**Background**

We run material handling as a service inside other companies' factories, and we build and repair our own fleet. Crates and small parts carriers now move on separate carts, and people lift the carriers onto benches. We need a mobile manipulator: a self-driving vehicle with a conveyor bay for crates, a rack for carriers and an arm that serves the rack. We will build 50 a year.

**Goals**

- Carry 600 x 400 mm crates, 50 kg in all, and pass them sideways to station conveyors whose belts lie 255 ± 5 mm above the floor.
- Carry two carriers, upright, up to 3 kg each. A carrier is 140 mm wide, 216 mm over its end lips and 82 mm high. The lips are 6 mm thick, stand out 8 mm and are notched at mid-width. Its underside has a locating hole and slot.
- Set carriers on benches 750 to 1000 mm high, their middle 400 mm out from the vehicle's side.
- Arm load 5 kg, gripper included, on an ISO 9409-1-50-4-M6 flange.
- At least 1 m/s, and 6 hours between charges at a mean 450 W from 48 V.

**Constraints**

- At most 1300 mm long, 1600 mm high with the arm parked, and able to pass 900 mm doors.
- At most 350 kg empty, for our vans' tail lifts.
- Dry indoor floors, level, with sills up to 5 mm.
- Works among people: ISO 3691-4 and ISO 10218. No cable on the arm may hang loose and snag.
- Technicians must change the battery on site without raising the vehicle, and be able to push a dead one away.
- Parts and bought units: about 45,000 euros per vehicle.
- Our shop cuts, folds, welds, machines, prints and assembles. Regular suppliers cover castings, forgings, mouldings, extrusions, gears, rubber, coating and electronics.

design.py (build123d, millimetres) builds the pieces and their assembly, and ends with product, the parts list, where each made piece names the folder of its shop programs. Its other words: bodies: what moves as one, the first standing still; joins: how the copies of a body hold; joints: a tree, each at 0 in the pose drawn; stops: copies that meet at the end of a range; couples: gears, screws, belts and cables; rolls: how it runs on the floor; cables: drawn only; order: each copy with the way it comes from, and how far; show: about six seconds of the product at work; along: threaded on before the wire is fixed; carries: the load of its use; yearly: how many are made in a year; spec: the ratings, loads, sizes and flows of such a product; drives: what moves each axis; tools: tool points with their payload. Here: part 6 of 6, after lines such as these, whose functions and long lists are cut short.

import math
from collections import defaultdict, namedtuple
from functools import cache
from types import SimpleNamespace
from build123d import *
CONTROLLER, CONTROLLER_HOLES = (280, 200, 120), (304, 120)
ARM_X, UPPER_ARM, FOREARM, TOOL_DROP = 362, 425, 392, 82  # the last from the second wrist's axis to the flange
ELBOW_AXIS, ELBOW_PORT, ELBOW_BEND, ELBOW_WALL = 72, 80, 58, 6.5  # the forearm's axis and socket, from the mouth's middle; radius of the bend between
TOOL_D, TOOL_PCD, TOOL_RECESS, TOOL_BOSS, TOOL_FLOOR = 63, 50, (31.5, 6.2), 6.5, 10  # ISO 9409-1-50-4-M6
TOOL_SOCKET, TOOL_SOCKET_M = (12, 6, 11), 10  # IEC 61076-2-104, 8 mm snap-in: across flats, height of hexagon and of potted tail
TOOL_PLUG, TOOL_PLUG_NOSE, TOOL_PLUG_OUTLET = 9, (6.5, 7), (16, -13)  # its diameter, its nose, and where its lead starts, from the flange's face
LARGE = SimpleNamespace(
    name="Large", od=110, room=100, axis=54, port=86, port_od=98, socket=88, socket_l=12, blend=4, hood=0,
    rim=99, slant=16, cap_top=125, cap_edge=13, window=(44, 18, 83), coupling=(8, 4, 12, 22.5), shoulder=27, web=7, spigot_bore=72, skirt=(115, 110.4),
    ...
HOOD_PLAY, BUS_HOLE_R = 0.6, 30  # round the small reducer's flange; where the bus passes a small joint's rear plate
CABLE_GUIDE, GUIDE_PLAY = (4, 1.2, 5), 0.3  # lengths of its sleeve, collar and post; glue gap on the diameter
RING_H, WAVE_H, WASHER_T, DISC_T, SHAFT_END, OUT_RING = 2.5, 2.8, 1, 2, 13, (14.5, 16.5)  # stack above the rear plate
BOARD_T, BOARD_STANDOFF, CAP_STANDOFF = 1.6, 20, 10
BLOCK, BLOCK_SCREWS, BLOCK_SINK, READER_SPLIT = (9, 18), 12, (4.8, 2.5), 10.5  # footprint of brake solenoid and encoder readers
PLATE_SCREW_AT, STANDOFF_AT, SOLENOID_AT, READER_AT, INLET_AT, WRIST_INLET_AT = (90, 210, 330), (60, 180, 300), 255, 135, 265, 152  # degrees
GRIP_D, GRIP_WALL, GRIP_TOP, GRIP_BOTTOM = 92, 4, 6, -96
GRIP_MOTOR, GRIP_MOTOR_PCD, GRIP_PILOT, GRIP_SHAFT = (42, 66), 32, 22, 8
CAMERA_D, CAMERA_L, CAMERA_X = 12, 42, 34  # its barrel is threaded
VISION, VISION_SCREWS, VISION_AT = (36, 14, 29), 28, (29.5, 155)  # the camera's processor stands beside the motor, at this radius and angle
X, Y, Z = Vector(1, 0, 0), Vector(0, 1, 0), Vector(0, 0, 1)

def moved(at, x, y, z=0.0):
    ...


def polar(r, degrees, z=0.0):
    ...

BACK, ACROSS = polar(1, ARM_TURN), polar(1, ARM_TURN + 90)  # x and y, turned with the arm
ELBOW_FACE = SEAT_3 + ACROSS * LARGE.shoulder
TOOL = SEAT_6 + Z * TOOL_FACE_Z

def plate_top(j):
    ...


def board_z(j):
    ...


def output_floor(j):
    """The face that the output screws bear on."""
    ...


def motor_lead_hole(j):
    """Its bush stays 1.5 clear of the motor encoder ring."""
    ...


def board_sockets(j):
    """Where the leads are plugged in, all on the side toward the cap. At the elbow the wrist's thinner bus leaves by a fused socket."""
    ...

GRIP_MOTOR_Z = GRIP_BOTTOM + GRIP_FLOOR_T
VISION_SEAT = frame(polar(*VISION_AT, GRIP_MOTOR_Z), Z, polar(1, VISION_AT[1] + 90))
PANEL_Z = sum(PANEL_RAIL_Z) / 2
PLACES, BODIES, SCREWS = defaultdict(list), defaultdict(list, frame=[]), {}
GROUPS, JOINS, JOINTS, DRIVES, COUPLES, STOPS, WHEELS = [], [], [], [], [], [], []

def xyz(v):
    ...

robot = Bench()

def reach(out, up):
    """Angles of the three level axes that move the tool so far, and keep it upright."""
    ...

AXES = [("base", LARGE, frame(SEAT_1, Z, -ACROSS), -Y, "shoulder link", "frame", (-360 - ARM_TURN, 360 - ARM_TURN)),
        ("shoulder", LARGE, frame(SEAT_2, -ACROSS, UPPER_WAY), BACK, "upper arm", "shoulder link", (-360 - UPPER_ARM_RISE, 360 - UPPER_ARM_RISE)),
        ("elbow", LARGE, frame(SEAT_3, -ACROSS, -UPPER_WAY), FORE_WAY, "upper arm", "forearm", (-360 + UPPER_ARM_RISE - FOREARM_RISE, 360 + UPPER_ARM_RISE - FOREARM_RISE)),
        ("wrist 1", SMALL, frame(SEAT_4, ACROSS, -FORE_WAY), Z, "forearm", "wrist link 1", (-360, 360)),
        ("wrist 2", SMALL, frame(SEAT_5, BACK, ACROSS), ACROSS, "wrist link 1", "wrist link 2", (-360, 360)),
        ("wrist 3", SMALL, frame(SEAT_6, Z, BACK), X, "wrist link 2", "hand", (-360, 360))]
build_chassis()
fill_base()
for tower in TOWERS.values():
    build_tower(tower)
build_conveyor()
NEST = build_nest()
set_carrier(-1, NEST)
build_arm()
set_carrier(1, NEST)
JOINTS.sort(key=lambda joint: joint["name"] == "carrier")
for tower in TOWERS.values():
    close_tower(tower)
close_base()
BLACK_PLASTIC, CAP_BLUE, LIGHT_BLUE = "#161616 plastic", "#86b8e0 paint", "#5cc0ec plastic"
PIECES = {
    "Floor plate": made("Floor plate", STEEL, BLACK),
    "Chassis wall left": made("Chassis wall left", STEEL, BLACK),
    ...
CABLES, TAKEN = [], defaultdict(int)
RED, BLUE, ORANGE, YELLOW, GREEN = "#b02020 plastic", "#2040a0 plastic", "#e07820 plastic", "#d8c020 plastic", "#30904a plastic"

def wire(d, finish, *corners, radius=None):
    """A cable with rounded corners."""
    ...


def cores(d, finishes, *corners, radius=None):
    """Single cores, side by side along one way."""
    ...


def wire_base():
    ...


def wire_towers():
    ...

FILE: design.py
def wire_arm():
    def on(k, *points):
        return [(AXES[k][4], moved(AXES[k][2], *p)) for p in points]

    def up(j, point, lift=0.0):
        """So far above the board's face."""
        return point + Z * (board_z(j) + BOARD_T + lift)

    def onto_board(j, rim, socket, lift):
        """Up past the board's rim, and down into a socket."""
        return [up(j, rim, lift), up(j, board_sockets(j)[socket], lift), up(j, board_sockets(j)[socket])]

    def through_shaft(k, socket="shaft"):
        """From the output flange up the centre tube, in slack waves, and over onto the board."""
        _, j, at, _, case, out, _ = AXES[k]
        low, high = output_floor(j) + 2 * CABLE_GUIDE[0], board_z(j) - 2 * CABLE_GUIDE[0]
        waves = [(body, moved(at, side * j.sway, 0, low + (high - low) * n / 6)) for body, side, n in ((out, 0, 0), (out, 1, 1), (case, -1, 3), (case, 1, 5), (case, 0, 6))]
        return waves + on(k, *onto_board(j, Vector(), socket, j.loop + 1))

    def through_port(k):
        """From the board over its rim, down through the window, and into the side port. In a small joint the window lies under the rear plate."""
        j = AXES[k][1]
        notch = polar(j.board_r - 0.5, j.port_notch[0])
        if j is LARGE:
            down = [notch + Z * (j.window[2] + 5), (j.drop_x, 0, j.window[2] - 3.5)]
        else:
            down = [notch + Z * (board_z(j) - 4), (BUS_HOLE_R, 0, plate_top(j) + 5), (BUS_HOLE_R, 0, j.plate_z), (j.drop_x, 0, j.stack_z + j.stack)]
        return on(k, *onto_board(j, notch, "port", j.loop)[::-1], *down, (j.drop_x, 0, j.axis))

    def rim_gap(j, angle):
        return polar((j.board_r + j.room / 2) / 2, angle)

    def in_hand(*points):
        return [("hand", TOOL + Vector(p)) for p in points]

    def into_vision(x, z):
        """From that height down into one of the vision module's three sockets."""
        return [moved(VISION_SEAT, x, 0, z - GRIP_MOTOR_Z), moved(VISION_SEAT, x, 0, VISION[2])]

    # Each joint has its own length of bus, of loose fine-stranded cores, plugged at both ends. They are tied at both ends of the centre tube and twist only in the straight between:
    # a full turn takes up 0.9 of their 2.6 of slack in a large joint, and 0.3 of 0.8 in a small one.
    controller, motor_top, elbow = Vector(ARM_X, 0, PANEL_Z + CONTROLLER[1] / 2), GRIP_MOTOR_Z + GRIP_MOTOR[1], ELBOW_FACE + ACROSS * ELBOW_AXIS
    for way in ([controller] + through_shaft(0), through_port(0) + through_shaft(1), through_port(1) + through_port(2)[::-1]):
        cores(1.8, 3 * (RED,) + 3 * (BLUE,) + (YELLOW, GREEN), *way, radius=6)
    for k, start in enumerate([through_port(3) + [("forearm", elbow)], through_port(4), through_port(5)], 2):
        cores(1.3, (RED, RED, BLUE, BLUE, YELLOW, GREEN), *start, *through_shaft(k, "wrist" if k == 2 else "shaft"), radius=4.2)
    cores(1.3, (RED, BLUE, YELLOW, GREEN), *in_hand(Z * (TOOL_FLOOR + TOOL_SOCKET[2])), *through_shaft(5), radius=4.2)
    # The tool's lead lies half round the motor: the gripper can be let down by 80 to pull the plug.
    (outlet_x, outlet_z), coil_z, camera_z = TOOL_PLUG_OUTLET, motor_top - 10, motor_top - 20
    wire(3, BLACK_PLASTIC, *in_hand((outlet_x, 0, outlet_z), (CAMERA_X, 0, outlet_z), polar(37, 300, coil_z), polar(37, 235, coil_z), *into_vision(7, coil_z)))
    wire(3, BLACK_PLASTIC, *in_hand(polar(GRIP_MOTOR[0] / 2 - 2, VISION_AT[1], coil_z), *into_vision(0, coil_z)), radius=10)
    wire(2.5, GREEN, *in_hand((CAMERA_X, 0, GRIP_BOTTOM + CAMERA_L), (CAMERA_X, 0, camera_z), polar(35, 50, camera_z), polar(35, 95, camera_z), *into_vision(-7, camera_z)))
    for k, (_, j, *_) in enumerate(AXES):
        coil = polar(j.lead_r - 1, j.lead_at, j.stack_z + j.stack + j.coil - 1)
        motor, notch, low = motor_lead_hole(j), polar(j.board_r + 0.5, j.motor_notch[0]), Z * (plate_top(j) + 6)
        d = 2 if j is LARGE else 1.5
        cores(d, (RED, YELLOW, BLUE), *on(k, coil, motor + Z * (j.plate_z + 2), motor + low, notch + low + Z * 7, *onto_board(j, notch, "motor", j.loop)), radius=3 * d)
        for lay, d, colour, a, name in ((cores, 1, (RED, BLUE), SOLENOID_AT, "brake"), (wire, 1.6, GREEN, READER_AT, "encoders")):
            side, rim = polar(j.disc_r + 2.5 + BLOCK[0] / 2, a) + polar(BLOCK[1] / 2, a - 90), rim_gap(j, a - math.degrees(36 / j.board_r))
            lay(d, colour, *on(k, side + low, rim + low, *onto_board(j, rim, name, 9)))
        # The output encoder's lead runs beside the motor encoder's, into the same plug.
        high, rim = Z * (plate_top(j) + (READER_SPLIT + OUT_RING[1]) / 2), rim_gap(j, READER_AT - math.degrees(33.5 / j.board_r))
        socket = board_sockets(j)["encoders"] + polar(2.5, READER_AT + 60)
        wire(d, GREEN, *on(k, side + high, rim + high, up(j, rim, 11), up(j, socket, 11), up(j, socket)))


wire_base()
wire_towers()
wire_arm()

product = {
    "name": "Mobile manipulator with conveyor bay and carrier nest",
    "yearly": 50,
    "pieces": PIECES,
    "bodies": dict(BODIES),
    # The screws of arm, gripper and running gear and the scanners' studs are set with medium threadlocker, which the joins leave out
    "joins": JOINS,
    "joints": JOINTS,
    "stops": STOPS,
    "couples": COUPLES,
    "drives": DRIVES,
    "tools": [{"on": "Tool flange-1", "at": xyz(TOOL), "payload_kg": 5}],
    "rolls": {"along": [-1, 0, 0], "wheels": WHEELS},
    "carries": [{"on": ["Belt bed-1"], "newtons": 500}],
    "cables": CABLES,
    "order": GROUPS + robot.steps,
    "show": [{"move": reach(0, 12), "seconds": 0.3},
             {"move": reach(0, 140), "seconds": 0.6},
             {"move": {**reach(-60, 160), "roll": 400, "base": 90, "wrist 3": -90}, "seconds": 1.5},
             {"move": {**reach(40, -120), "wrist 2": 20, "conveyor": 720}, "seconds": 0.9},
             {"move": {**reach(-60, 160), "wrist 2": 0}, "seconds": 0.7},
             {"move": {**reach(0, 140), "roll": 0, "base": 0, "wrist 3": 0}, "seconds": 1.5},
             {"move": reach(0, 12), "seconds": 0.6},
             {"move": reach(0, 0), "seconds": 0.3},
             {"move": {"grip": 95}, "seconds": 0.4}],
    "spec": {"grams": 280000, "size": [1182, 786, 1414], "volts": 48, "watts": 450, "run_hours": 6},
}
